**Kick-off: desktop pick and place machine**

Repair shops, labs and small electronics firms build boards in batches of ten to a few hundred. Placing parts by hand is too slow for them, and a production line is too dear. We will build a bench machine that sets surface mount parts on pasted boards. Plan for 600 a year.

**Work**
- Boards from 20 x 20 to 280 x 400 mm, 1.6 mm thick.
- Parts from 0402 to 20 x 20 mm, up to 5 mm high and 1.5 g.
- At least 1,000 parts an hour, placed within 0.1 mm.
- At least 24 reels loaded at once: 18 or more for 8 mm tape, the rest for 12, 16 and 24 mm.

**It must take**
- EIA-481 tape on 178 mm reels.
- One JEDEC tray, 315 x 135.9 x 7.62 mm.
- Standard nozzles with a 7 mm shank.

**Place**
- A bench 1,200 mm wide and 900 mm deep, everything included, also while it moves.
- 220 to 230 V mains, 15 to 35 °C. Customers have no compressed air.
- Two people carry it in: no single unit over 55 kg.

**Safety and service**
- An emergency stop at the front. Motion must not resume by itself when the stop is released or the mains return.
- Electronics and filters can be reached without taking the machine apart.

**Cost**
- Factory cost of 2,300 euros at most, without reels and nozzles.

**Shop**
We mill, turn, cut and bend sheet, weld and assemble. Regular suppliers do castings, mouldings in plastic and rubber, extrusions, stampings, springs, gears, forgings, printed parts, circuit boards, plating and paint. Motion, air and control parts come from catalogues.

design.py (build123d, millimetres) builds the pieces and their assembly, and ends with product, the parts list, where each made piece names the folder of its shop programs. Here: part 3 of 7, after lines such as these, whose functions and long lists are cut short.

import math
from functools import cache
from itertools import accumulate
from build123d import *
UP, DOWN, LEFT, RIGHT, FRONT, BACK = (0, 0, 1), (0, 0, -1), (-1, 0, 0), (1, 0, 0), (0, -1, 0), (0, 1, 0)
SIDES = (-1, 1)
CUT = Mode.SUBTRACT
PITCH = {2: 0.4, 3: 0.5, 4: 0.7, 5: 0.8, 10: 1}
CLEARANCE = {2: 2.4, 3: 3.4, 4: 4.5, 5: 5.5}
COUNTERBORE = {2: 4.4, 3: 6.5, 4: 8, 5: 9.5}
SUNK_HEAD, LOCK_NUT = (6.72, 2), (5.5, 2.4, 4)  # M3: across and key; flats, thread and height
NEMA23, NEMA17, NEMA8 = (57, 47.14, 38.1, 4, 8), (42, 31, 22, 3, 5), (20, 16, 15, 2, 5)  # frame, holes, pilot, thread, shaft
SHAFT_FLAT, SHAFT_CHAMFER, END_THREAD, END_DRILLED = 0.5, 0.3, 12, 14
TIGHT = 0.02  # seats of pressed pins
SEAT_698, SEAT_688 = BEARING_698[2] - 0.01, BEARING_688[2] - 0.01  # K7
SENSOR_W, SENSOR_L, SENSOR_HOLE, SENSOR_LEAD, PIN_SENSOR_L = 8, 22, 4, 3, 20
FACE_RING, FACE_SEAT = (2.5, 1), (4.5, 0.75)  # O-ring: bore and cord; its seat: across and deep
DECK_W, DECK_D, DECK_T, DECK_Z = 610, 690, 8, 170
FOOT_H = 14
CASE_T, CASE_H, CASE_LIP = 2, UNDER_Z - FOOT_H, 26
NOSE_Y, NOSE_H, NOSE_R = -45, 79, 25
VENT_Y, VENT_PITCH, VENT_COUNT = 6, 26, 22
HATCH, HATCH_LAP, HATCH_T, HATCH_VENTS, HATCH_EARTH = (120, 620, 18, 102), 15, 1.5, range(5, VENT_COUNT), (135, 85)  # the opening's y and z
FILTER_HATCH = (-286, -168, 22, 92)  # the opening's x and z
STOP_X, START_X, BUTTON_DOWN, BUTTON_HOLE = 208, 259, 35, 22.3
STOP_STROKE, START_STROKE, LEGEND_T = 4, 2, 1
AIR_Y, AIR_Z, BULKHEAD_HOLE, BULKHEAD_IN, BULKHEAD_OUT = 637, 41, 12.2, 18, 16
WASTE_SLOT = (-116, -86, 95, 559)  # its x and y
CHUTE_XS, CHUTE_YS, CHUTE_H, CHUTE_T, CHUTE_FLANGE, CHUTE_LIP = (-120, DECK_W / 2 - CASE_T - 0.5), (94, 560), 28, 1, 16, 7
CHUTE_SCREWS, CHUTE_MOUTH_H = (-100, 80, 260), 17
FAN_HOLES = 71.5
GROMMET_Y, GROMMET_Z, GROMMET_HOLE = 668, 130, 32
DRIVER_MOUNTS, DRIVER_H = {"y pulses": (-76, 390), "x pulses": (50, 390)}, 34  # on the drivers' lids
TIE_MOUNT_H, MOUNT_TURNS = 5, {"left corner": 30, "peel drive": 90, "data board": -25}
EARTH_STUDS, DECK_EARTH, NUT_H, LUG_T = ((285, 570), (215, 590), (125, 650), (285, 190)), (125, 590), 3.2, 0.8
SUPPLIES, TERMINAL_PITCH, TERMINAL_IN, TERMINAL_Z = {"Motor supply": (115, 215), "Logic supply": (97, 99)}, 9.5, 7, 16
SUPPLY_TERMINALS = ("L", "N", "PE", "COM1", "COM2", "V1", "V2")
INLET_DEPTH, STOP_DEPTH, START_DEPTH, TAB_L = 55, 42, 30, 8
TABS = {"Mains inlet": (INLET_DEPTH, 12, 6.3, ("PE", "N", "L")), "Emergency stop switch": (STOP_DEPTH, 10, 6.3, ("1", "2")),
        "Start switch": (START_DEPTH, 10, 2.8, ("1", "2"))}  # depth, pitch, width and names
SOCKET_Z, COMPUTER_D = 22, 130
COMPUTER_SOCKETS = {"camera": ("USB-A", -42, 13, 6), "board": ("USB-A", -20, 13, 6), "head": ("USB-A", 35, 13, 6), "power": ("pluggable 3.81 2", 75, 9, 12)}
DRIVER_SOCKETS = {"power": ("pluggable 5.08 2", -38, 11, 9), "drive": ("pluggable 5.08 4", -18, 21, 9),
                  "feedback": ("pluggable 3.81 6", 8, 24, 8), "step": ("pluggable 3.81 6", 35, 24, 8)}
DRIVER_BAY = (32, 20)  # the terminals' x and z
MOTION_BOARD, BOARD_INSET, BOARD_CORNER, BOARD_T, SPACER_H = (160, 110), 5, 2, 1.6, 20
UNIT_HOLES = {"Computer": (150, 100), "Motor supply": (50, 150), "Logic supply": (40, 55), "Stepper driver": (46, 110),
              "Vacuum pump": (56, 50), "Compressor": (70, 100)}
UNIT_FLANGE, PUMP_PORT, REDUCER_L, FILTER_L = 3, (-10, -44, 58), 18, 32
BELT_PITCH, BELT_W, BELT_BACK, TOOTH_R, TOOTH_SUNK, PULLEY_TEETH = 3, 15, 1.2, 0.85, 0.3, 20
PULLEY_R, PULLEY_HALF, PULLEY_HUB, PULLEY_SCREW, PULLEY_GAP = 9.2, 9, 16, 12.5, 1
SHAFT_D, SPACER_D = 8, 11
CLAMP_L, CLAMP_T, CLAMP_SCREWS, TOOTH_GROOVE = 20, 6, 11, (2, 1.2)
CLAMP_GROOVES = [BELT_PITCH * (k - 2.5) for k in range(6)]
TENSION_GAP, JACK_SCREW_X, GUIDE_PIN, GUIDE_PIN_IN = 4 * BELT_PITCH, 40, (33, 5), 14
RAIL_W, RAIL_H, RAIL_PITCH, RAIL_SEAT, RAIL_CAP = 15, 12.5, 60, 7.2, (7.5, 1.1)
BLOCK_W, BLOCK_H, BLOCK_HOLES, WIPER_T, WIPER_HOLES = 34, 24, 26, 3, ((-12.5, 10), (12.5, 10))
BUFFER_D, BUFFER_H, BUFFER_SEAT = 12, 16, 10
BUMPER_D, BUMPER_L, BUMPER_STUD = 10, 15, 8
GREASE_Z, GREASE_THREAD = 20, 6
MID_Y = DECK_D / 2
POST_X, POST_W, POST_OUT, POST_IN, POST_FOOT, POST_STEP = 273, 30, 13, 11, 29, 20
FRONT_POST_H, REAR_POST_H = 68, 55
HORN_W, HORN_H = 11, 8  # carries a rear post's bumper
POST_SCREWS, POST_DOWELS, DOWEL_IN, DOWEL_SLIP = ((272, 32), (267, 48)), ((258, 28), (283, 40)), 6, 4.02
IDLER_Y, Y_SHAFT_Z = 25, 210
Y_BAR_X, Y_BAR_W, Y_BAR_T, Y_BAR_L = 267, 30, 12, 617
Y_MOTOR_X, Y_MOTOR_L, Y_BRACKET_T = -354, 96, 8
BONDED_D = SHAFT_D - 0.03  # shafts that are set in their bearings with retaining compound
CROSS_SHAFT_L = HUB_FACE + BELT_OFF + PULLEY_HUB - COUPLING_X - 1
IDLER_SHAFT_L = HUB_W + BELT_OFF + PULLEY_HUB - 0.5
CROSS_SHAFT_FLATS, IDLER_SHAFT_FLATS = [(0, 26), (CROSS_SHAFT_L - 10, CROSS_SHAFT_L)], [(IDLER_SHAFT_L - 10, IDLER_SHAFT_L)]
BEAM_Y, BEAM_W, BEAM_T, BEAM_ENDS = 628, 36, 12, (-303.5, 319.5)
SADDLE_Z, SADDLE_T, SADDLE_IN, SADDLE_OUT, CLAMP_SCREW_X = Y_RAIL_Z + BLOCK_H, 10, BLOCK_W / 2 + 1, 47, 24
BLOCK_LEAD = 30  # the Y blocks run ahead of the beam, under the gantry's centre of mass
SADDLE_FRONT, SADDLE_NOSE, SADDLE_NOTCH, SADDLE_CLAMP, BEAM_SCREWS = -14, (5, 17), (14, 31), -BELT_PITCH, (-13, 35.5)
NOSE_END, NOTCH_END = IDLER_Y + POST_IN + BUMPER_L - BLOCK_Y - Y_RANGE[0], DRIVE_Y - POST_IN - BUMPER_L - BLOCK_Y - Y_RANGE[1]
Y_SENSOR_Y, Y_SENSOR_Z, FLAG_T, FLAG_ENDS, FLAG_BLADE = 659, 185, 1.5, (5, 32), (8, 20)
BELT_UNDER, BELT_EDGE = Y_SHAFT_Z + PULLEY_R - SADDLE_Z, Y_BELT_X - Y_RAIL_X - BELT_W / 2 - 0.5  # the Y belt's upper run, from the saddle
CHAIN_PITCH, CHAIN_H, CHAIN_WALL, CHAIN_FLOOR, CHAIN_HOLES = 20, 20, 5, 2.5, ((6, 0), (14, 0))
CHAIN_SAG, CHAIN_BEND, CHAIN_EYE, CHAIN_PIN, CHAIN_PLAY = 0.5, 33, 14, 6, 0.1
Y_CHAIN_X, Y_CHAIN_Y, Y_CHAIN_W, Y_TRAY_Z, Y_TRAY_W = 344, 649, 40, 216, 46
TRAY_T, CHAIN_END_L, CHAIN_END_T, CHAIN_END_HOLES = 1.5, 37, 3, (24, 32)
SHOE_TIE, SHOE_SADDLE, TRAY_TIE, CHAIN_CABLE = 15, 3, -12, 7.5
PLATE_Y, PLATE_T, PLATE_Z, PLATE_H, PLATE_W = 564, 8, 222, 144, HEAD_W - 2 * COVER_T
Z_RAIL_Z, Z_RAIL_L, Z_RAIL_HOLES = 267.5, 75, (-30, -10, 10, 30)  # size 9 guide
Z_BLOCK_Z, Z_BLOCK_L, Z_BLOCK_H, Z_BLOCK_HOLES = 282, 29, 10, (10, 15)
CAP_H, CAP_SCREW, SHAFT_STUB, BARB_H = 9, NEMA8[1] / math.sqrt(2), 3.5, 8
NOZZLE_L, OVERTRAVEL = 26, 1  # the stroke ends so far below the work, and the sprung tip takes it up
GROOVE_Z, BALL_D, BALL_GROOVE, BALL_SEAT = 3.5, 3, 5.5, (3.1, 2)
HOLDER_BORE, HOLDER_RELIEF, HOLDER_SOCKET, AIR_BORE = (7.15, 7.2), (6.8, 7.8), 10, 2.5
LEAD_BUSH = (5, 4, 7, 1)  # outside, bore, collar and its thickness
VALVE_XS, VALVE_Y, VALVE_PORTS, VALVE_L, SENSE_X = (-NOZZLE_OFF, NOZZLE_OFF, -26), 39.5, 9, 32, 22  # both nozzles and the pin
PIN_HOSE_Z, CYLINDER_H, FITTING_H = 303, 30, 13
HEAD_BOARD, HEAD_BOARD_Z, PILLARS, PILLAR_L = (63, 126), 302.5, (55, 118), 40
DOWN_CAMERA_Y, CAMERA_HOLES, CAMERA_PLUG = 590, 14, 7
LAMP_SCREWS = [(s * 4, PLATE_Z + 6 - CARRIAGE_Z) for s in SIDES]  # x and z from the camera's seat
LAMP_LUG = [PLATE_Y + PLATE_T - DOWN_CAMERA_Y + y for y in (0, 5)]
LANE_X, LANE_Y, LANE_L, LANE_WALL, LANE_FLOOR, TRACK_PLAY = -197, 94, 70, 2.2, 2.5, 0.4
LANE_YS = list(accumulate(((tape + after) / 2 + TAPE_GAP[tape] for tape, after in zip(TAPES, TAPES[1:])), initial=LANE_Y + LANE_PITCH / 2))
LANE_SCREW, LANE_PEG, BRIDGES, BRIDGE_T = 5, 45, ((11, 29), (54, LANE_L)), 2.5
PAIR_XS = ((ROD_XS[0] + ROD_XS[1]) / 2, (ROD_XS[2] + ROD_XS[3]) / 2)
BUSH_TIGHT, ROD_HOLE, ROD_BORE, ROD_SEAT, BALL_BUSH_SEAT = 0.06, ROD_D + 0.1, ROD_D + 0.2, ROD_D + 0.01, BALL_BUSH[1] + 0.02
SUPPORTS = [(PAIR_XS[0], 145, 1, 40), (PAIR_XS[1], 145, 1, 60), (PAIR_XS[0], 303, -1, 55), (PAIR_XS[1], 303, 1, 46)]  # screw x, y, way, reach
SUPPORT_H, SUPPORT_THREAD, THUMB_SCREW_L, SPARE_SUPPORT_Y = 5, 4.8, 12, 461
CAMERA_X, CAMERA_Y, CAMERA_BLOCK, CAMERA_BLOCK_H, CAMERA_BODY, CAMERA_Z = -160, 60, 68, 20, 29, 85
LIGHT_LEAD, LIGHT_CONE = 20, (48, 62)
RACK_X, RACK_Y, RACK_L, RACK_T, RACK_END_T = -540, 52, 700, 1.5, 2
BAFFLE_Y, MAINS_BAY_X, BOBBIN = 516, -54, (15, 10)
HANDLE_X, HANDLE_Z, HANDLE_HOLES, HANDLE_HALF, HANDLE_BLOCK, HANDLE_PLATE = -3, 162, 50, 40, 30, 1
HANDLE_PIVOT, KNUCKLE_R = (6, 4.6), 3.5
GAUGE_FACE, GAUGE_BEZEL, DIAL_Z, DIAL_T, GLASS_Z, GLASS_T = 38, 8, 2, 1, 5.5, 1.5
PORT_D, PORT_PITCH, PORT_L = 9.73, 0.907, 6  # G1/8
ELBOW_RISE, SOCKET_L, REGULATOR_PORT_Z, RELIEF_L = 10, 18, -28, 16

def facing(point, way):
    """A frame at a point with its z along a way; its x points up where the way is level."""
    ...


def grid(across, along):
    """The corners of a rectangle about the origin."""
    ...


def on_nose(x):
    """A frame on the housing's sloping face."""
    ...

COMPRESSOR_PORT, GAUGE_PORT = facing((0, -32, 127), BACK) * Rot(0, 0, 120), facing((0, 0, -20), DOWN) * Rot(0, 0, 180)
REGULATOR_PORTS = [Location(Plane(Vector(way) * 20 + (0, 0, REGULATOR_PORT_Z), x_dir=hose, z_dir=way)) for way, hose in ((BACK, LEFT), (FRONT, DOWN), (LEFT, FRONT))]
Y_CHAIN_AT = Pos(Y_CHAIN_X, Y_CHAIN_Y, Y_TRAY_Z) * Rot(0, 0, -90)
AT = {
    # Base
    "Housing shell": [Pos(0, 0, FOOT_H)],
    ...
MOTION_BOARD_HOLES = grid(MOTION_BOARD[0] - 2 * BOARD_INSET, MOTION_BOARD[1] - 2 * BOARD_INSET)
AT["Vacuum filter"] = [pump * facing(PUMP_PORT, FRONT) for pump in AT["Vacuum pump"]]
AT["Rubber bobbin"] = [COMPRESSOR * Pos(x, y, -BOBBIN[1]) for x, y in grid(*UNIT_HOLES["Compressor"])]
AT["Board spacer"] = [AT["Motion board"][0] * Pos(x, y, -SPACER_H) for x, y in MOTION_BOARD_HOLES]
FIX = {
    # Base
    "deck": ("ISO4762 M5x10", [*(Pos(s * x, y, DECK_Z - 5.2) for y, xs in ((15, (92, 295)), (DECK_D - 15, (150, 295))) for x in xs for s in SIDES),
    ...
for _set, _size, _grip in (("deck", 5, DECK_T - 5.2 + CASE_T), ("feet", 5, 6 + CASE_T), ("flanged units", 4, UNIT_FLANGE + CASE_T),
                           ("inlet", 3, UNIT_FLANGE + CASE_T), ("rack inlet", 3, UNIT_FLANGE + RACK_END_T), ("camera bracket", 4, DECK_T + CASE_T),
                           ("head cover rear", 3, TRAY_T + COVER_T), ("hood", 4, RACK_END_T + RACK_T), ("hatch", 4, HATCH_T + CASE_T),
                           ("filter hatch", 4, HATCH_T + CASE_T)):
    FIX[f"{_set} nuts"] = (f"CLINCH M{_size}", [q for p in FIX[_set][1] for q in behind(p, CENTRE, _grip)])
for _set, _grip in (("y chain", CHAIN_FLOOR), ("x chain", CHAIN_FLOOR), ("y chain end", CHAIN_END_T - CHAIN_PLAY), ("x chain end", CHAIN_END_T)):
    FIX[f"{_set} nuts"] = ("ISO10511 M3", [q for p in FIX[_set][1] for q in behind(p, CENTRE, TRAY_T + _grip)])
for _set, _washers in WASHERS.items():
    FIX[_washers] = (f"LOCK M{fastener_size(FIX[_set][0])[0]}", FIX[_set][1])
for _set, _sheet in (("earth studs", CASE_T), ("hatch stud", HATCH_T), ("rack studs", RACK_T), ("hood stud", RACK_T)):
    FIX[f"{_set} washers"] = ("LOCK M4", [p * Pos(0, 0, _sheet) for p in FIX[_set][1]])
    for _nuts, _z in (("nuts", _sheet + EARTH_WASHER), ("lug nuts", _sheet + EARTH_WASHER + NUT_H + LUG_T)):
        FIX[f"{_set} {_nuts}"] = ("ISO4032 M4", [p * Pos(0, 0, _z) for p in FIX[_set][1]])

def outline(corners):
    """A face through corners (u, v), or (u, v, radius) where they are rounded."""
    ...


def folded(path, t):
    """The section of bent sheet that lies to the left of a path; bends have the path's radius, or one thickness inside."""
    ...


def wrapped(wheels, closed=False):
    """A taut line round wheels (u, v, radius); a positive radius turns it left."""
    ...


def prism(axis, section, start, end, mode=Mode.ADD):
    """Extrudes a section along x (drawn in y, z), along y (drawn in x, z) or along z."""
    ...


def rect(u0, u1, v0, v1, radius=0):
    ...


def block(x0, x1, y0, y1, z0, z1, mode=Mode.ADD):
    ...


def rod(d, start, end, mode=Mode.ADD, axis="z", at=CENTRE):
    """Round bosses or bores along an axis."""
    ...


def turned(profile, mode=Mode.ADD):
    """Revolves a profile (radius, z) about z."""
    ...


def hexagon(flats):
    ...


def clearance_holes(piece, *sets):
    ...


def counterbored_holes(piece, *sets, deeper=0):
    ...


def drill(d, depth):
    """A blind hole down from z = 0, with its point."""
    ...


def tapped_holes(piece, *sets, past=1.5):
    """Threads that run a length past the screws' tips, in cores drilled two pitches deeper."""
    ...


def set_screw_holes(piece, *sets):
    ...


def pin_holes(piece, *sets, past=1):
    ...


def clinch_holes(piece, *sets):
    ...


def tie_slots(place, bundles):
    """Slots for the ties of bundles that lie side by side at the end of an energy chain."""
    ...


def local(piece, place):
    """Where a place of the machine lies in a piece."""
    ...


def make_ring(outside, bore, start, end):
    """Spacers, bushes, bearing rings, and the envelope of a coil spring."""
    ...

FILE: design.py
def make_pulley(radius=PULLEY_R, teeth=PULLEY_TEETH, width=BELT_W, hub=18, hub_end=PULLEY_HUB, screw=PULLEY_SCREW):
    half = width / 2 + 0.5
    with BuildPart() as part:
        with BuildSketch():
            Circle(radius)
            with PolarLocations(radius - TOOTH_SUNK, teeth, start_angle=180 / teeth):
                Circle(TOOTH_R + 0.1, mode=CUT)
        extrude(amount=half, both=True)
        for s in SIDES:
            rod(2 * radius + 5, s * half, s * (half + 1))
        rod(hub, half + 1, hub_end)
        rod(SHAFT_D, -half - 1, hub_end, CUT)
        rod(4, 0, hub, CUT, "x", [(0, screw)])
    return part.part


def make_belt(first, second, width):
    """A 3M belt round two wheels (x, z, radius); the teeth that lie in the wheels' grooves are left off"""
    with BuildSketch() as section:
        for extra, mode in ((BELT_BACK, Mode.ADD), (0, CUT)):
            runs, arcs = wrapped([(u, v, r + extra) for u, v, r in (first, second)], closed=True)
            add(Face(Wire(runs + arcs)), mode=mode)
        near, far = (math.sqrt(2 * r * TOOTH_GROOVE[1]) + TOOTH_R for *_, r in (first, second))
        out, back = wrapped([(u, v, r - TOOTH_SUNK) for u, v, r in (first, second)], closed=True)[0]
        teeth = [(k + 0.5) * BELT_PITCH / out.length for k in range(round(near / BELT_PITCH), round((out.length - far) / BELT_PITCH))]
        with Locations(*[out @ t for t in teeth], *[back @ (1 - t) for t in teeth]):
            Circle(TOOTH_R)
    with BuildPart() as part:
        prism("y", section.sketch, -width / 2, width / 2)
    return part.part


def rail_section(width, height):
    half = [(width / 2, 0), (width / 2, 0.4 * height), (0.38 * width, 0.52 * height), (0.38 * width, 0.62 * height),
            (width / 2, 0.74 * height), (width / 2, height - 0.8), (width / 2 - 0.8, height)]
    return outline(half + [(-u, v) for u, v in half[::-1]])


def make_rail(length, holes):
    with BuildPart() as part:
        prism("y", rail_section(RAIL_W, RAIL_H), -length / 2, length / 2)
        with Locations(*[(0, y, RAIL_H) for y in holes]):
            CounterBoreHole(CLEARANCE[4] / 2, RAIL_CAP[0] / 2, RAIL_H - RAIL_SEAT)
    return part.part


def make_guide_block(length, holes):
    with BuildPart() as part:
        block(-BLOCK_W / 2, BLOCK_W / 2, WIPER_T - length / 2, length / 2 - WIPER_T, 4.5, BLOCK_H)
        prism("y", rail_section(RAIL_W, RAIL_H), -length / 2, length / 2, CUT)
        rod(4, BLOCK_H - 6, BLOCK_H, CUT, at=holes)
        for s in SIDES:
            rod(2, s * length / 2, s * (length / 2 - WIPER_T - 5), CUT, "y", WIPER_HOLES)
            rod(4, s * length / 2, s * (length / 2 - WIPER_T - GREASE_THREAD), CUT, "y", [(0, GREASE_Z)])
        rod(2, -length / 2, length / 2, CUT, "y", [(0, GREASE_Z)])  # grease ways to the rail
        rod(1.5, RAIL_H, GREASE_Z, CUT)
    return part.part


def make_block_wiper():
    with BuildPart() as part:
        block(0.5 - BLOCK_W / 2, BLOCK_W / 2 - 0.5, -WIPER_T / 2, WIPER_T / 2, 4.5, BLOCK_H - 0.5)
        prism("y", rail_section(RAIL_W, RAIL_H), -WIPER_T, WIPER_T, CUT)
        with Locations(*[facing((x, WIPER_T / 2, z), BACK) for x, z in WIPER_HOLES]):
            CounterBoreHole(CLEARANCE[2] / 2, COUNTERBORE[2] / 2, 2)
        rod(CLEARANCE[4], -WIPER_T, WIPER_T, CUT, "y", [(0, GREASE_Z)])
    return part.part


def make_grease_nipple():
    tip = -WIPER_T - 4
    with BuildPart() as part:
        turned([(0, tip), (2, tip), (2, 2.5), (1.5, 3), (2.3, 4.3, 1), (1.3, 5.5), (0, 5.5)])
        prism("z", hexagon(6), 0, 2.5)
        rod(1.2, tip, 5, CUT)
    return part.part


def make_disc(d, start, end):
    with BuildPart() as part:
        rod(d, start, end)
    return part.part


def make_z_rail():
    with BuildPart() as part:
        prism("x", rail_section(9, 6.5), -Z_RAIL_L / 2, Z_RAIL_L / 2)
        with Locations(*[(x, 0, 6.5) for x in Z_RAIL_HOLES]):
            CounterBoreHole(1.75, 3, 3.5)
    return part.part


def make_z_block():
    with BuildPart() as part:
        block(-Z_BLOCK_L / 2, Z_BLOCK_L / 2, -10, 10, 2, Z_BLOCK_H)
        prism("x", rail_section(9, 6.5), -Z_BLOCK_L, Z_BLOCK_L, CUT)
        rod(3, Z_BLOCK_H - 3, Z_BLOCK_H, CUT, at=grid(*Z_BLOCK_HOLES))
    return part.part


def chain_trough(width):
    """Floor, side plates and pins of a link; the plates' ends stop the next link straight, and at the least radius."""
    half, top, tip = width / 2, CHAIN_H / 2, CHAIN_PITCH - CHAIN_PLAY
    inside, lap, pivot = half - CHAIN_WALL, half - CHAIN_WALL / 2 - CHAIN_PLAY, [(CHAIN_PITCH, 0)]
    with BuildPart() as part:
        prism("y", outline([(0, -top), (tip, -top), (tip, 0), (tip - top * math.tan(math.radians(CHAIN_BEND)), top), (0, top)]), -half, half)
        block(0, CHAIN_PITCH, -inside, inside, CHAIN_FLOOR - top, top, CUT)
        for s in SIDES:
            rod(CHAIN_EYE + 2 * CHAIN_PLAY, s * lap, s * half, CUT, "y", pivot)
            rod(CHAIN_EYE, s * inside, s * lap, axis="y", at=pivot)
            rod(CHAIN_PIN - CHAIN_PLAY, s * lap, s * (half - 0.3), axis="y", at=pivot)
    return part.part


def chain_eyes(width):
    """The two eyes that snap over the pins of the link before."""
    half, lap = width / 2, (width - CHAIN_WALL) / 2 + CHAIN_PLAY
    rod(CHAIN_EYE, -half, half, axis="y")
    rod(CHAIN_EYE + 2 * CHAIN_PLAY, -lap, lap, CUT, "y")
    rod(CHAIN_PIN, -half, half, CUT, "y")


def make_chain_link(width):
    with BuildPart() as part:
        add(chain_trough(width))
        block(0, CHAIN_PITCH / 2, -width / 2, width / 2, CHAIN_H / 2 - CHAIN_FLOOR, CHAIN_H / 2)  # crossbar
        chain_eyes(width)
    return part.part


def make_chain_anchor(width):
    with BuildPart() as part:
        with Locations((0, 0, CHAIN_H / 2)):
            add(chain_trough(width))
        with Locations(*[(x, y, CHAIN_FLOOR) for x, y in CHAIN_HOLES]):
            CounterSinkHole(CLEARANCE[3] / 2, SUNK_HEAD[0] / 2, CHAIN_FLOOR, 90)
    return part.part


def make_chain_end(piece, width, bundles):
    """The moving end's shoe: it straddles the last link and pivots on its pins; the bundles are tied to a saddle under its roof."""
    half, top, heel = width / 2, CHAIN_H / 2, CHAIN_H / 2 + 0.5
    with BuildPart() as part:
        prism("y", outline([(-CHAIN_EYE / 2, 1 - top, CHAIN_EYE / 2), (CHAIN_END_L, 1 - top, 2), (CHAIN_END_L, top + CHAIN_END_T), (heel, top + CHAIN_END_T),
                            (-CHAIN_EYE / 2, CHAIN_EYE / 2, CHAIN_EYE / 2)]), -half - CHAIN_END_T, half + CHAIN_END_T)
        prism("y", outline([(-top, -top), (CHAIN_END_L, -top), (CHAIN_END_L, top), (2 * SHOE_TIE - heel, top), (2 * SHOE_TIE - heel, SHOE_SADDLE), (heel, SHOE_SADDLE),
                            (heel, CHAIN_H), (-top, CHAIN_H)]), -half - CHAIN_PLAY, half + CHAIN_PLAY, CUT)
        rod(CHAIN_EYE - 2, -half - CHAIN_PLAY, half + CHAIN_PLAY, axis="y")
        chain_eyes(width)
        tie_slots(Pos(SHOE_TIE, 0, top), bundles)
        clearance_holes(piece, piece.lower())
    return part.part


def make_buffer():
    with BuildPart() as part:
        rod(BUFFER_D, 0, BUFFER_H)
        counterbored_holes("Buffer", "x buffers")
    return part.part


def make_bumper():
    with BuildPart() as part:
        rod(BUMPER_D, 0, BUMPER_L)
        rod(4, -BUMPER_STUD, 0)
    return part.part


def make_rubber_bobbin():  # keeps the compressor's shake from the reels
    d, height = BOBBIN
    with BuildPart() as part:
        rod(d, 0, height)
        rod(4, height, height + 6)
        rod(4, 0, 4.5, CUT)
    return part.part


def make_foot():
    with BuildPart() as part:
        turned([(6, 0), (17, 0, 2), (20, FOOT_H), (2.75, FOOT_H), (2.75, FOOT_H - 6), (6, FOOT_H - 6)])
    return part.part


def make_proximity_sensor(length):
    with BuildPart() as part:
        block(-SENSOR_HOLE, length - SENSOR_HOLE, -SENSOR_W / 2, SENSOR_W / 2, 0, SENSOR_W)
        rod(3.2, 0, SENSOR_W, CUT)
    return part.part


def make_grommet(hole, sheet):
    bore, seat, rim = (hole / 2 + lip for lip in (-2.5, 0, 2.5))
    with BuildPart() as part:
        turned([(bore, 2, 1), (rim, 2, 1), (rim, 0), (seat, 0), (seat, -sheet), (rim, -sheet), (rim, -sheet - 2, 1), (bore, -sheet - 2, 1)])
    return part.part


def make_lead_bush():
    outside, bore, collar, t = LEAD_BUSH
    with BuildPart() as part:
        add(make_ring(outside + BUSH_TIGHT, bore, -PLATE_T, 0))
        add(make_ring(collar, bore, 0, t))
    return part.part


def make_tie_mount():
    with BuildPart() as part:
        block(-9.5, 9.5, -9.5, 9.5, 0, 1.5)
        block(-4, 4, -4, 4, 0, TIE_MOUNT_H)
        block(-4, 4, -2.2, 2.2, 1.5, 3.5, CUT)
    return part.part


def spade_tabs(piece):
    """Flat terminals on the back of a panel unit."""
    depth, pitch, width, names = TABS[piece]
    with GridLocations(pitch, 1, len(names), 1):
        block(-0.4, 0.4, -width / 2, width / 2, -depth - TAB_L, -depth)


def make_emergency_stop_switch():
    with BuildPart() as part:
        turned([(0, -STOP_DEPTH), (10, -STOP_DEPTH), (10, -14), (11, -14), (11, 0), (14.5, 0), (14.5, 4), (8, 4), (8, -6), (0, -6)])
        spade_tabs("Emergency stop switch")
    return part.part


def make_emergency_stop_button():
    with BuildPart() as part:
        turned([(0, STOP_STROKE - 6), (7.95, STOP_STROKE - 6), (7.95, 8.5), (19, 8.5), (19, 17, 4), (8, 20, 20), (0, 20)])
    return part.part


def make_start_switch():
    with BuildPart() as part:
        turned([(0, -START_DEPTH), (9, -START_DEPTH), (9, -14), (11, -14), (11, 0), (13.5, 0), (13.5, 0.8), (11, 2.5), (8.5, 2.5), (8.5, -6), (0, -6)])
        spade_tabs("Start switch")
    return part.part


def make_start_button():
    with BuildPart() as part:
        turned([(0, START_STROKE - 6), (8.45, START_STROKE - 6), (8.45, 3, 0.8), (0, 3)])
    return part.part


def make_air_bulkhead():
    """Push-in union for 6 mm tube."""
    with BuildPart() as part:
        rod(12, -14, 12)
        prism("z", hexagon(17), 0, 5)
        rod(11, -BULKHEAD_IN, BULKHEAD_OUT)
        rod(4, -BULKHEAD_IN, BULKHEAD_OUT, CUT)
    return part.part


def make_hose_fitting():
    """M5 push-in fitting for 4 mm tube."""
    with BuildPart() as part:
        rod(5, -4, 0)
        rod(8, 0, FITTING_H)
        rod(2.5, -4, FITTING_H, CUT)
    return part.part


def make_hose_barb():  # M5, for 4 mm tube
    with BuildPart() as part:
        turned([(0, -3.5), (2.5, -3.5), (2.5, 3), (1.5, 3), (1.5, 5.5), (1.8, 5.5), (1.3, BARB_H), (0, BARB_H)])
        prism("z", hexagon(7), 0, 3)
        rod(1.8, -3.5, BARB_H, CUT)
    return part.part


def make_hose_reducer():  # plugs into a push-in union
    with BuildPart() as part:
        rod(4, -12, 0)
        rod(9, 0, REDUCER_L)
        rod(AIR_BORE, -12, REDUCER_L, CUT)
    return part.part


def air_port(place, depth):
    """A G1/8 port, and the passage behind it."""
    with Locations(place):
        rod(PORT_D, -PORT_L - 2, 0, CUT)
        rod(4, -depth, 0, CUT)


def make_air_fitting(tee):  # G1/8 push-in elbow or run tee for 6 mm tube
    top = ELBOW_RISE + SOCKET_L * tee
    with BuildPart() as part:
        rod(PORT_D, -PORT_L, 0)
        prism("z", hexagon(12), 0, 4)
        rod(11, 4, max(top, ELBOW_RISE + 5.5))
        rod(10, 0, SOCKET_L, axis="x", at=[(0, ELBOW_RISE)])
        rod(4.5, -PORT_L, top + 2.5, CUT)
        rod(4, 0, SOCKET_L, CUT, "x", [(0, ELBOW_RISE)])
    return part.part


def socket_pins(kind, depth, pitch=None):
    """The contacts of a header, in a row along y; a pluggable terminal's series is its pitch."""
    _, series, poles = kind.split()
    with GridLocations(1, pitch or float(series), 1, int(poles)):
        block(-0.5, 0.5, -0.5, 0.5, -depth, 0)


def make_computer():
    half = COMPUTER_D / 2
    with BuildPart() as part:
        block(-90, 90, -half, half, 0, 48)
        with GridLocations(8, 1, 21, 1):
            block(-2.5, 2.5, -half, half, 39, 48, CUT)
        for x, width, height in ((-62, 14, 15), (-40, 14, 15), (-14, 16, 14), (22, 31, 12)):  # USB, network and VGA sockets
            block(x - width / 2, x + width / 2, half - 8, half, SOCKET_Z - height / 2, SOCKET_Z + height / 2, CUT)
        for _, x, width, height in COMPUTER_SOCKETS.values():
            block(x - width / 2, x + width / 2, -half, 12 - half, SOCKET_Z - height / 2, SOCKET_Z + height / 2, CUT)
        kind, x, *_ = COMPUTER_SOCKETS["power"]
        with Locations(facing((x, -half, SOCKET_Z), FRONT)):
            socket_pins(kind, 12)
        rod(4, 0, 6, CUT, at=grid(*UNIT_HOLES["Computer"]))
    return part.part


def make_supply(unit):
    width, length = SUPPLIES[unit]
    with BuildPart() as part:
        block(-width / 2, width / 2, -length / 2, length / 2, 0, 30)
        block(3 - width / 2, width / 2 - 3, -length / 2, 14 - length / 2, TERMINAL_Z, 30, CUT)  # terminal bay
        with GridLocations(TERMINAL_PITCH, 1, len(SUPPLY_TERMINALS) + 1, 1):  # barriers
            block(-0.5, 0.5, 1 - length / 2, 14 - length / 2, TERMINAL_Z, TERMINAL_Z + 7)
        with GridLocations(TERMINAL_PITCH, 1, len(SUPPLY_TERMINALS), 1):  # terminal screws
            rod(3.5, TERMINAL_Z, TERMINAL_Z + 2, at=[(0, TERMINAL_IN - length / 2)])
            rod(6.5, TERMINAL_Z + 2 * LUG_T, TERMINAL_Z + 4, at=[(0, TERMINAL_IN - length / 2)])
        rod(4, 0, 6, CUT, at=grid(*UNIT_HOLES[unit]))
    return part.part


def make_stepper_driver():
    with BuildPart() as part:
        block(-38, 38, -59, 59, 0, UNIT_FLANGE)
        block(-38, 38, -49, 49, 0, DRIVER_H)
        block(DRIVER_BAY[0] - 11, 38, -49, 49, DRIVER_BAY[1], DRIVER_H, CUT)  # terminal bay
        for kind, y, width, height in DRIVER_SOCKETS.values():
            with Locations((DRIVER_BAY[0], y, DRIVER_BAY[1])):
                block(-height / 2, height / 2, -width / 2, width / 2, -8, 0, CUT)
                socket_pins(kind, 8)
        rod(CLEARANCE[4], 0, UNIT_FLANGE, CUT, at=grid(*UNIT_HOLES["Stepper driver"]))
    return part.part


def make_vacuum_pump():
    with BuildPart() as part:
        block(-34, 34, -32, 32, 0, UNIT_FLANGE)
        block(-20, 20, -32, 6, 0, 66)
        rod(38, 6, 68, axis="y", at=[(0, 24)])
        x, y, z = PUMP_PORT
        rod(6, y, -32, axis="y", at=[(x, z), (-x, z)])
        rod(AIR_BORE, y, -24, CUT, "y", [(x, z), (-x, z)])  # suction and exhaust
        rod(CLEARANCE[4], 0, UNIT_FLANGE, CUT, at=grid(*UNIT_HOLES["Vacuum pump"]))
    return part.part


def make_vacuum_filter():  # pushes onto a pump's suction port, and keeps paste and lost parts out of it
    with BuildPart() as part:
        turned([(3, -10), (5.5, -10), (5.5, 0), (7.5, 0, 1), (7.5, 22, 1), (4.5, 22), (4.5, FILTER_L), (AIR_BORE / 2, FILTER_L), (AIR_BORE / 2, 20),
                (6, 20), (6, 2), (AIR_BORE / 2, 2), (AIR_BORE / 2, 0), (3, 0)])
    return part.part


def make_fan():
    with BuildPart() as part:
        prism("z", rect(-40, 40, -40, 40, 4), 0, 25)
        rod(76, 0, 25, CUT)
        rod(32, 0, 22)
        with PolarLocations(0, 4):
            block(0, 39, -1.5, 1.5, 0, 3)
        with Locations((0, 0, 13)), PolarLocations(25, 7):
            Box(22, 20, 1.2, rotation=(40, 0, 0))
        rod(4, 0, 25, CUT, at=grid(FAN_HOLES, FAN_HOLES))
    return part.part


def make_mains_inlet():  # IEC 60320 C14
    with BuildPart() as part:
        prism("z", rect(-29, 29, -25, 25, 5), 0, UNIT_FLANGE)
        block(-23.5, 23.5, -13.5, 13.5, -INLET_DEPTH, 0)
        spade_tabs("Mains inlet")
        prism("z", outline([(-21, -12), (-9, -12), (-4.5, -7), (-4.5, 7), (-9, 12), (-21, 12)]), -14, UNIT_FLANGE, CUT)
        for x, y in ((-14, -7), (-14, 7), (-10, 0)):
            block(x - 2, x + 2, y - 1, y + 1, -14, 0)
        block(10, 21, -9, 9, 0, 7)  # rocker
        clearance_holes("Mains inlet", "inlet")
    return part.part


def make_board_pillar():
    with BuildPart() as part:
        rod(3, -6, 0)
        rod(5, 0, PILLAR_L)
        rod(3, PILLAR_L - 7, PILLAR_L, CUT)
    return part.part


def make_detent_ball():
    with BuildPart() as part:
        Sphere(BALL_D / 2)
    return part.part


def make_nozzle():
    """Nozzle 7: shank 7 x 7, ball groove 5.5, step 10."""
    with BuildPart() as part:
        turned([(0.35, -NOZZLE_L), (0.6, -NOZZLE_L), (0.6, -17), (1.5, -15), (2, -11), (5, -5), (5, 0), (3.5, 0), (3.5, 6.2), (2.7, 7), (1, 7), (1, -12), (0.35, -13)])
        with Locations((0, 0, GROOVE_Z)):
            Torus((BALL_GROOVE + BALL_D) / 2 + 0.05, BALL_D / 2 + 0.05, mode=CUT)
    return part.part


def make_pin_cylinder():
    with BuildPart() as part:
        rod(10, -7, 20)
        prism("z", hexagon(8), 20, CYLINDER_H)
        rod(3.1, -7, 16, CUT)
        rod(2, 22, CYLINDER_H, CUT)
    return part.part


def make_down_camera():  # a lug steadies its ring light on the head plate
    with BuildPart() as part:
        block(-11, 11, -11, 11, -22, 0)
        turned([(0, -22), (7, -22), (7, -26), (15, -26), (15, -34), (9, -34), (6, -30), (0, -30)])
        block(-7, 7, *LAMP_LUG, -48, -30)
        rod(3, *LAMP_LUG, CUT, "y", LAMP_SCREWS)
        rod(3, -6, 0, CUT, at=[(s * CAMERA_HOLES / 2, 0) for s in SIDES])
        block(-5.2, 5.2, CAMERA_PLUG - 2.5, CAMERA_PLUG + 2.5, -5, 0, CUT)  # JST PH socket
    return part.part


def make_up_camera():
    half = CAMERA_BODY / 2
    with BuildPart() as part:
        block(-half, half, -half, half, -20, 20)
        turned([(0, 20), (12.7, 20), (12.7, 24), (14, 24), (14, 58), (11, 58), (10, 55), (0, 55)])
        rod(3, -half, 6 - half, CUT, "y", grid(CAMERA_HOLES, CAMERA_HOLES))
    return part.part


def make_ring_light():
    with BuildPart() as part:
        turned([(16, 0), (25, 0), (25, 11), (23.5, 11), (17, 6), (17, 2), (16, 2)])
        with Locations((0, 0, 9)), PolarLocations(21, 32):
            Box(3, 2.4, 2.4, rotation=(0, -38, 0))
    return part.part


def make_solenoid_valve():
    ports = grid(0, VALVE_PORTS)[:2]
    with BuildPart() as part:
        block(-5, 5, -8, 8, 0, 8)
        block(-5, 5, -VALVE_L, -8, 0, 12)
        rod(4, 8, 11, at=ports[:1])
        rod(2, 6, 11, CUT, at=ports[:1])  # exhaust, its seat shut
        rod(FACE_SEAT[0], 0, FACE_SEAT[1], CUT, at=ports)
        rod(2, 0, 5.5, CUT, at=ports)
        rod(1.5, -VALVE_PORTS / 2, VALVE_PORTS / 2, CUT, "y", [(0, 4)])
        clearance_holes("Solenoid valve", "valves")
    return part.part


def make_thumb_screw():
    with BuildPart() as part:
        turned([(0, -THUMB_SCREW_L), (2, -THUMB_SCREW_L), (2, 0), (4, 0), (4, 6), (8, 6), (8, 9.5, 0.6), (0, 9.5)])
    return part.part


def make_rack_handle():
    """The plate and hinge pin of a folding case handle."""
    with BuildPart() as part:
        prism("z", rect(-HANDLE_HALF, HANDLE_HALF, -6, 12, 2), 0, HANDLE_PLATE)
        prism("x", outline([(-5.5, 0), (11, 0), (11, 7.5, 3), (-5.5, 7.5, 1)]), -HANDLE_BLOCK, HANDLE_BLOCK)
        rod(2.95, 0.5 - HANDLE_HALF, HANDLE_HALF - 0.5, axis="x", at=[HANDLE_PIVOT])
        rod(4, 0, 5, CUT, at=[(s * HANDLE_HOLES / 2, 0) for s in SIDES])
    return part.part


def make_rack_handle_grip():
    """It hangs folded down; lifted level, the heels of its knuckles meet the plate."""
    (y, z), half = HANDLE_PIVOT, HANDLE_HALF - 0.5
    heel, face = y + z - HANDLE_PLATE, z + KNUCKLE_R
    with BuildPart() as part:
        prism("z", outline([(-half, heel), (-half, -25, 14), (half, -25, 14), (half, heel)]), z, face)
        rod(2 * KNUCKLE_R - 0.2, -half, half, axis="x", at=[HANDLE_PIVOT])
        block(-HANDLE_BLOCK - 0.1, HANDLE_BLOCK + 0.1, -6, heel, 0, face, CUT)
        rod(3, -half, half, CUT, "x", [HANDLE_PIVOT])
        prism("z", rect(-29, 29, -21.5, -8.5, 6), face - 2.5, face, CUT)
    return part.part


def make_compressor():
    with BuildPart() as part:
        block(-43, 43, -60, 60, 0, 10)
        rod(84, -40, 80, axis="y", at=[(0, 50)])
        prism("y", rect(-36, 36, 8, 90, 14), -85, -40)
        rod(44, 88, 118, at=[(0, -60)])
        prism("z", rect(-28, 28, -88, -32, 6), 118, 136)
        block(-58, -30, -45, -15, 38, 62)  # capacitor and thermal cut-out
        air_port(COMPRESSOR_PORT, 20)
        rod(4, 0, 6, CUT, at=grid(*UNIT_HOLES["Compressor"]))
    return part.part


def make_pressure_gauge():
    """Case, bezel and pointer."""
    pointer = DIAL_Z + DIAL_T + 0.8
    with BuildPart() as part:
        turned([(0, -20), (20, -20), (20, 0), (22, 0), (22, GAUGE_BEZEL, 1), (0, GAUGE_BEZEL)])
        rod(GAUGE_FACE, DIAL_Z, GAUGE_BEZEL, CUT)
        rod(GAUGE_FACE + 2, GLASS_Z, GLASS_Z + GLASS_T, CUT)
        air_port(GAUGE_PORT, 14)
        rod(3, DIAL_Z, pointer + 1)
        prism("z", Rot(0, 0, 27) * outline([(-1, -5), (1, -5), (0.2, 14), (-0.2, 14)]), pointer, pointer + 0.5)  # at 4 bar
    return part.part


def make_gauge_dial():
    with BuildPart() as part:
        add(make_ring(GAUGE_FACE, 4, 0, DIAL_T))
        with PolarLocations(15, 11, start_angle=-45, angular_range=270, endpoint=True):  # a tick a bar
            block(-2, 2, -0.3, 0.3, DIAL_T - 0.3, DIAL_T, CUT)
    return part.part


def make_relief_valve():
    with BuildPart() as part:
        rod(12, -RELIEF_L, 0)
        rod(4, -RELIEF_L, 0, CUT)
        prism("z", hexagon(14), 0, 4)
        turned([(0, 4), (4.5, 4), (4.5, 7), (6, 7), (6, 13, 2), (0, 13)])
    return part.part


def make_regulator():
    with BuildPart() as part:
        rod(30, -RACK_T, 6)
        rod(10, 6, 24)
        prism("z", rect(-20, 20, -20, 20, 4), -42, -RACK_T)
        turned([(0, -112), (4, -112), (4, -100), (17, -100, 8), (17, -42), (0, -42)])  # filter bowl
        for port in REGULATOR_PORTS:
            air_port(port, 16)
        rod(12, REGULATOR_PORT_Z - 5, REGULATOR_PORT_Z + 5, CUT)
    return part.part


def make_regulator_knob():
    with BuildPart() as part:
        turned([(5.05, 6), (14, 6), (13, 38, 3), (0, 38), (0, 24), (5.05, 24)])
        with PolarLocations(14.2, 12):
            rod(3, 14, 38, CUT)
    return part.part

# ======================================================================== base
def make_housing_shell():
    half = DECK_W / 2 - CASE_T
    with BuildPart() as part:
        prism("x", folded([(CASE_LIP, CASE_H), (0, CASE_H), (NOSE_Y, NOSE_H, NOSE_R), (0, 0), (DECK_D - CASE_T, 0)], CASE_T), -half, half)
        with Locations(*[Pos(0, 0, -FOOT_H) * on_nose(x) for x in (STOP_X, START_X)]):
            rod(BUTTON_HOLE, -CASE_T - 1, 1, CUT)
        clinch_holes("Housing shell", "deck", "feet", "flanged units")
        clearance_holes("Housing shell", "units", "board spacers")
        rod(4, 0, CASE_T, CUT, at=EARTH_STUDS)
    return part.part


def hooked_vents(places, drop=0):
    """Cuts vents into a side's sketch, at these places of the row."""
    with Locations(*[(VENT_Y + VENT_PITCH * k, -drop) for k in places]):
        add(outline([(2.5, 30), (4, 30), (3, 45), (53, 108), (51.8, 109), (-3.5, 44)]), mode=CUT)


def side_panel(vents):
    """The left side with its vents and its lip."""
    root, lip = CASE_H - 2 * CASE_T, (CASE_LIP + 6, DECK_D - CASE_LIP - 6)
    with BuildSketch() as flat:
        add(outline([(0, CASE_H, 2 * CASE_T), (NOSE_Y, NOSE_H, NOSE_R), (0, 0, 2 * CASE_T), (DECK_D, 0), (DECK_D, CASE_H, 2 * CASE_T),
                     (lip[1] + CASE_T, CASE_H), (lip[1] + CASE_T, root - 2), (lip[1], root - 2), (lip[1], root),
                     (lip[0], root), (lip[0], root - 2), (lip[0] - CASE_T, root - 2), (lip[0] - CASE_T, CASE_H)]))
        hooked_vents(vents)
        with Locations((GROMMET_Y, GROMMET_Z - FOOT_H)):
            Circle(GROMMET_HOLE / 2, mode=CUT)
    with BuildPart() as part:
        prism("x", flat.sketch, 0, CASE_T)
        prism("y", folded([(CASE_LIP, CASE_H), (0, CASE_H), (0, root - 2)], CASE_T), *lip)
        with Locations(*[(CASE_LIP, y, CASE_H) for y in lip]):  # room for the posts' screws
            Box(10, 10, 3 * CASE_T, rotation=(0, 0, 45), mode=CUT)
        clinch_holes("Left side panel", "deck")
    return part.part


def make_left_side_panel():
    with BuildPart() as part:
        add(side_panel(range(VENT_COUNT)))
        rod(BULKHEAD_HOLE, 0, CASE_T, CUT, "x", [(AIR_Y, AIR_Z - FOOT_H)])
    return part.part


def make_right_side_panel():
    sill = CASE_H - CHUTE_H - 1
    with BuildPart() as part:
        mirror(side_panel(range(2)), Plane.YZ)
        prism("x", rect(*HATCH, 6), -CASE_T, 0, CUT)
        prism("x", rect(CHUTE_YS[0] - 2, CHUTE_YS[1] + 2, sill, sill + CHUTE_MOUTH_H, 2), -CASE_T, 0, CUT)  # the spent tape leaves here
        clinch_holes("Right side panel", "hatch")
    return part.part


def make_service_hatch():  # board, drivers and supplies are reached with the deck in place
    with BuildSketch() as flat:
        add(rect(*(edge + s * HATCH_LAP for edge, s in zip(HATCH, 2 * SIDES)), 6))
        hooked_vents(HATCH_VENTS, drop=10)
    with BuildPart() as part:
        prism("x", flat.sketch, 0, HATCH_T)
        rod(4, 0, HATCH_T, CUT, "x", [HATCH_EARTH])
        clearance_holes("Service hatch", "hatch")
    return part.part


def make_filter_hatch():  # the vacuum filters, pumps and hoses are reached with the deck in place
    with BuildPart() as part:
        prism("y", rect(*(edge + s * HATCH_LAP for edge, s in zip(FILTER_HATCH, 2 * SIDES)), 6), 0, HATCH_T)
        clearance_holes("Filter hatch", "filter hatch")
    return part.part


def inlet_window():
    """The cut-out for an IEC 60320 C14 inlet module."""
    return rect(-13.8, 13.8, -23.8, 23.8)


def make_rear_panel():
    half = DECK_W / 2 - CASE_T
    fan, inlet, computer = (local("Rear panel", AT[unit][0]) for unit in ("Fan", "Mains inlet", "Computer"))
    with BuildSketch() as windows:
        with Locations((computer.X - 15, computer.Z + SOCKET_Z)):
            RectangleRounded(120, 26, 2)
        with Locations((inlet.X, inlet.Z)):
            add(inlet_window())
        add(rect(*FILTER_HATCH, 6))
        for k in range(-4, 5):
            with Locations((fan.X, fan.Z + 8 * k)):
                SlotOverall(2 * math.sqrt(37 ** 2 - (8 * k) ** 2), 5)
    with BuildPart() as part:
        prism("x", folded([(0, 0), (0, CASE_H), (-CASE_LIP, CASE_H)], CASE_T), -half, half)
        prism("y", windows.sketch, -CASE_LIP, 0, CUT)
        clinch_holes("Rear panel", "deck", "inlet", "filter hatch")
        clearance_holes("Rear panel", "fan")
    return part.part


def make_deck():
    with BuildPart() as part:
        with BuildSketch():
            with Locations((0, MID_Y)):
                RectangleRounded(DECK_W, DECK_D, 2)
            add(rect(*WASTE_SLOT, 3.5), mode=CUT)  # the spent tape of every lane dives through
            with Locations((CAMERA_X, CAMERA_Y)):
                Circle(14, mode=CUT)
        extrude(amount=-DECK_T)
        with Locations(*[(LANE_X + LANE_PEG, y) for y in LANE_YS]):
            drill(3.1, 4)
        rod(6, -DECK_T, 0, CUT, at=[(CAMERA_X, CAMERA_Y + LIGHT_LEAD)])
        rod(4, -DECK_T, 0, CUT, at=[*(support[:2] for support in SUPPORTS), *((x, SPARE_SUPPORT_Y) for x in PAIR_XS)])
        counterbored_holes("Deck", "deck")
        clearance_holes("Deck", "posts", "camera bracket")
        pin_holes("Deck", "post dowels", past=DECK_T)
        tapped_holes("Deck", "deck earth", "chute", "lanes", "peeler rear", "fixed bar", "rod holders", "camera block", past=DECK_T)
    return part.part


def make_tape_chute():  # the spent tapes slide straight on over its floor, above the electrics, and out of the right side
    (left, right), (front, rear), bend, floor = CHUTE_XS, (CHUTE_YS[0] - CHUTE_T, CHUTE_YS[1] + CHUTE_T), 2 * CHUTE_T, -CHUTE_H
    with BuildPart() as part:
        prism("x", folded([(front - CHUTE_FLANGE, -CHUTE_T), (front, -CHUTE_T), (front, floor), (rear, floor), (rear, -CHUTE_T), (rear + CHUTE_FLANGE, -CHUTE_T)], CHUTE_T),
              left + bend + 1, right - bend - 1)
        for y in (front, rear):  # clears the side panel's lip
            block(DECK_W / 2 - CASE_LIP - 4, right, y - CHUTE_FLANGE, y + CHUTE_FLANGE, -10, 0, CUT)
        prism("y", folded([(left, -CHUTE_T), (left, floor), (right - CHUTE_T, floor), (right - CHUTE_T, floor + CHUTE_T - CHUTE_LIP)], CHUTE_T), front + bend + 1, rear - bend - 1)
        clearance_holes("Tape chute", "chute")
    return part.part


def make_board(size, holes):
    with BuildPart() as part:
        with BuildSketch():
            RectangleRounded(*size, BOARD_CORNER)
            with Locations(*holes):
                Circle(1.6, mode=CUT)
        extrude(amount=BOARD_T)
    return part.part


def make_motion_board():
    return make_board(MOTION_BOARD, MOTION_BOARD_HOLES)


# ======================================================================== Y axis
def post(piece, side, inward, height, *carries):
    """side: -1 left, 1 right; inward: the way along y to the Y bar. One bore takes a flanged 698 bearing at each end."""
    with BuildPart() as part:
        block(-POST_W / 2, POST_W / 2, -inward * POST_OUT, inward * POST_IN, 0, height)
        block(side * (Y_BAR_X - Y_BAR_W / 2 - POST_X), side * POST_W / 2, -inward * POST_OUT, inward * POST_FOOT, 0, POST_STEP)
        if inward < 0:
            block(side * (POST_W / 2 - HORN_W), side * POST_W / 2, -POST_IN, POST_OUT, height, height + HORN_H)
        rod(SEAT_698, -POST_W / 2, POST_W / 2, CUT, "x", [(0, Y_SHAFT_Z - DECK_Z)])
        with Locations(*[AT[piece][0].inverse() * bumper for bumper in AT["Bumper"]]):
            rod(4, 0, -BUMPER_STUD - 1, CUT)
            drill(4 - PITCH[4], BUMPER_STUD + 3)
        tapped_holes(piece, "posts", *carries)
        tapped_holes(piece, "y bars", past=POST_STEP)
        with Locations(*[tuple(local(piece, dowel))[:2] for dowel in FIX["post dowels"][1]]):
            rod(DOWEL_SLIP, 0, DOWEL_IN + 1, CUT)
            with Locations(Rot(180, 0, 0)):
                drill(3.8, DOWEL_IN + 3)
        rod(CLEARANCE[5], 0, 8, CUT, at=[tuple(local(piece, screw))[:2] for screw in FIX["y bars"][1]])
    return part.part


def make_front_left_post():
    return post("Front left post", -1, 1, FRONT_POST_H, "peeler front")


def make_front_right_post():
    return post("Front right post", 1, 1, FRONT_POST_H, "y tray")


def make_rear_left_post():
    return post("Rear left post", -1, -1, REAR_POST_H, "y motor bracket")


def make_rear_right_post():
    return post("Rear right post", 1, -1, REAR_POST_H, "y tray", "y sensor")


def make_y_bar():
    with BuildPart() as part:
        block(-Y_BAR_W / 2, Y_BAR_W / 2, -Y_BAR_L / 2, Y_BAR_L / 2, 0, Y_BAR_T)
        counterbored_holes("Y bar", "y bars")
        tapped_holes("Y bar", "y rails", past=Y_BAR_T)
    return part.part


def tapped_ends(length, ends, thread):
    """Threads in the ends of a shaft: 0 the first, 1 the other."""
    for end in ends:
        with Locations(facing((0, 0, end * length), UP if end else DOWN)):
            rod(thread, 0, -END_THREAD, CUT)
            drill(thread - PITCH[thread], END_DRILLED)


def make_shaft(d, length, flats=(), tapped=(), thread=5):
    """A shaft or rod along z, with flats (from, to) for set screws, and tapped ends."""
    with BuildPart() as part:
        rod(d, 0, length)
        chamfer(part.edges().filter_by(GeomType.CIRCLE), SHAFT_CHAMFER)
        for start, end in flats:
            block(SHAFT_D / 2 - SHAFT_FLAT, d, -d, d, start, end, CUT)
        tapped_ends(length, tapped, thread)
    return part.part


def make_idler_shaft():
    return make_shaft(BONDED_D, IDLER_SHAFT_L, IDLER_SHAFT_FLATS, [0])


def make_cross_shaft():
    return make_shaft(BONDED_D, CROSS_SHAFT_L, CROSS_SHAFT_FLATS)


def make_pulley_spacer():
    return make_ring(SPACER_D, SHAFT_D + 0.1, 0, PULLEY_GAP)


def make_coupling():
    with BuildPart() as part:
        rod(20, -12.5, 12.5)
        rod(SHAFT_D, -12.5, 12.5, CUT)
        set_screw_holes("Coupling", "coupling")
    return part.part


def make_y_motor_plate():  # NEMA 23 seat
    half = NEMA23[0] / 2
    with BuildPart() as part:
        prism("z", rect(-half, half, -half, half, 3), 0, Y_BRACKET_T)
        rod(NEMA23[2] + 0.1, 0, 2, CUT)
        rod(23, 0, Y_BRACKET_T, CUT)
        clearance_holes("Y motor plate", "y motor")
        counterbored_holes("Y motor plate", "y motor plate")
    return part.part


def make_y_motor_bracket():
    reach = -Y_MOTOR_X - POST_X + POST_W / 2
    with BuildPart() as part:
        prism("y", outline([(Y_BRACKET_T, 15), (Y_BRACKET_T, -18), (24, -18, 6), (46, -37, 6), (reach, -37, 2), (reach, -8, 2), (46, 15, 6)]), POST_OUT, POST_OUT + Y_BRACKET_T)
        clearance_holes("Y motor bracket", "y motor bracket")
        tapped_holes("Y motor bracket", "y motor plate")
    return part.part


def make_y_chain_tray():
    end, inner, outer, post = MID_Y - IDLER_Y + POST_OUT + TRAY_T, -Y_TRAY_W / 2, Y_TRAY_W / 2 + TRAY_T, POST_X - Y_CHAIN_X
    bend = 2 * TRAY_T
    arm = outline([(outer - 6, -bend), (outer - 6, -6), (-6, -26, 10), (post - 14, -26, 3), (post - 14, -7, 2), (post + 17, -7, 3), (post + 19, -bend)])
    with BuildPart() as part:
        prism("x", folded([(end, -6), (end, 0), (-end, 0), (-end, -6)], TRAY_T), inner, outer - 6)
        prism("y", folded([(inner - 3, -10), (inner - 3, -TRAY_T), (outer, -TRAY_T), (outer, 12)], TRAY_T), 5 - end, end - 5)
        fillet(part.edges().filter_by(Axis.X).group_by(Axis.Z)[-1], 8)
        for s in SIDES:
            prism("y", arm, s * end, s * (end - TRAY_T))
        tie_slots(AT["Y chain tray"][0].inverse() * Y_CHAIN_AT * Pos(TRAY_TIE, 0, 0), 2)
        clearance_holes("Y chain tray", "y tray", "y chain")
    return part.part


# ======================================================================== gantry
def belt_seat():
    """The section that a clamp squeezes a Y belt against."""
    return [(SADDLE_IN, BELT_UNDER), (BELT_EDGE, BELT_UNDER), (BELT_EDGE, BELT_UNDER + BELT_BACK), (SADDLE_OUT, BELT_UNDER + BELT_BACK), (SADDLE_OUT, SADDLE_T)]


def saddle():
    """The right hand."""
    (nose, cheek), (inner, outer), back, corner = SADDLE_NOSE, SADDLE_NOTCH, BLOCK_LEAD + BEAM_W / 2, 3.2
    with BuildPart() as part:
        prism("y", outline([(-SADDLE_IN, 0), (SADDLE_IN, 0), *belt_seat(), (-SADDLE_IN, SADDLE_T)]), NOSE_END, back)
        prism("z", outline([(-SADDLE_IN, SADDLE_FRONT), (nose, SADDLE_FRONT, corner), (nose, NOSE_END), (cheek, NOSE_END), (cheek, SADDLE_FRONT, corner), (SADDLE_OUT, SADDLE_FRONT),
                            (SADDLE_OUT, back), (outer, back), (outer, NOTCH_END, corner), (inner, NOTCH_END, corner), (inner, back), (-SADDLE_IN, back)]),
              BELT_UNDER, SADDLE_T, Mode.INTERSECT)
        for start, end in ((NOSE_END, SADDLE_FRONT), (NOTCH_END, back)):  # the belt's seat ends short of the pulleys
            block(0, SADDLE_OUT, start, end, BELT_UNDER, 0, CUT)
        with Locations(facing((JACK_SCREW_X, SADDLE_FRONT, 0), FRONT)):
            rod(4, 0, -14, CUT)
            drill(4 - PITCH[4], 16)
        with Locations(facing((GUIDE_PIN[0], SADDLE_FRONT, GUIDE_PIN[1]), FRONT)):
            rod(6 - TIGHT, 0, -GUIDE_PIN_IN - 1, CUT)
            drill(5.8, GUIDE_PIN_IN + 3)
        counterbored_holes("Right saddle", "saddles", "y belt clamps")
        tapped_holes("Right saddle", "beam", past=SADDLE_T)
    return part.part


def make_left_saddle():
    return saddle().mirror(Plane.YZ)


def make_right_saddle():
    with BuildPart() as part:
        add(saddle())
        tapped_holes("Right saddle", "home flag")
    return part.part


def make_home_flag():  # steel; its blade passes the Y home sensor
    (front, back), (start, end), tip = FLAG_ENDS, FLAG_BLADE, Y_SENSOR_Z - 3 - SADDLE_Z
    with BuildPart() as part:
        prism("x", outline([(front, SADDLE_T - 0.5, 2), (front, 0, 1), (start, 0, 1), (start, tip, 2), (end, tip, 2), (end, 0, 2), (back, 0, 2), (back, SADDLE_T - 0.5, 2)]), -FLAG_T, 0)
        clearance_holes("Home flag", "home flag")
    return part.part


def make_belt_tensioner():  # holds the belt's front end, and a jack screw draws it to the saddle
    with BuildPart() as part:
        prism("y", outline([*belt_seat(), (SADDLE_IN, SADDLE_T)]), -CLAMP_L / 2, CLAMP_L / 2)
        rod(6 + TIGHT, -CLAMP_L / 2, CLAMP_L / 2, CUT, "y", [GUIDE_PIN])
        counterbored_holes("Belt tensioner", "y belt clamps")
        clearance_holes("Belt tensioner", "jack screws")
    return part.part


def make_y_belt_clamp():  # its grooves take the belt's teeth
    (width, depth), half = TOOTH_GROOVE, CLAMP_GROOVES[-1] + BELT_PITCH - TOOTH_GROOVE[0] / 2
    with BuildPart() as part:
        block(-5, SADDLE_OUT - CLAMP_SCREW_X, -half, half, -CLAMP_T, 0)
        with BuildSketch():
            with Locations(*[(SADDLE_OUT - CLAMP_SCREW_X, y) for y in CLAMP_GROOVES]):
                SlotCenterToCenter(2 * (SADDLE_OUT - BELT_EDGE), width)
        extrude(amount=-depth, mode=CUT)
        tapped_holes("Y belt clamp", "y belt clamps")
    return part.part


def make_beam():
    with BuildPart() as part:
        block(*BEAM_ENDS, -BEAM_W / 2, BEAM_W / 2, 0, BEAM_T)
        counterbored_holes("Beam", "beam")
        tapped_holes("Beam", "x rail", "x buffers", "x idler bracket", "x motor bracket", "x tray", past=BEAM_T)
        tapped_holes("Beam", "x sensor", "idler cover", "drive cover", past=1)
    return part.part
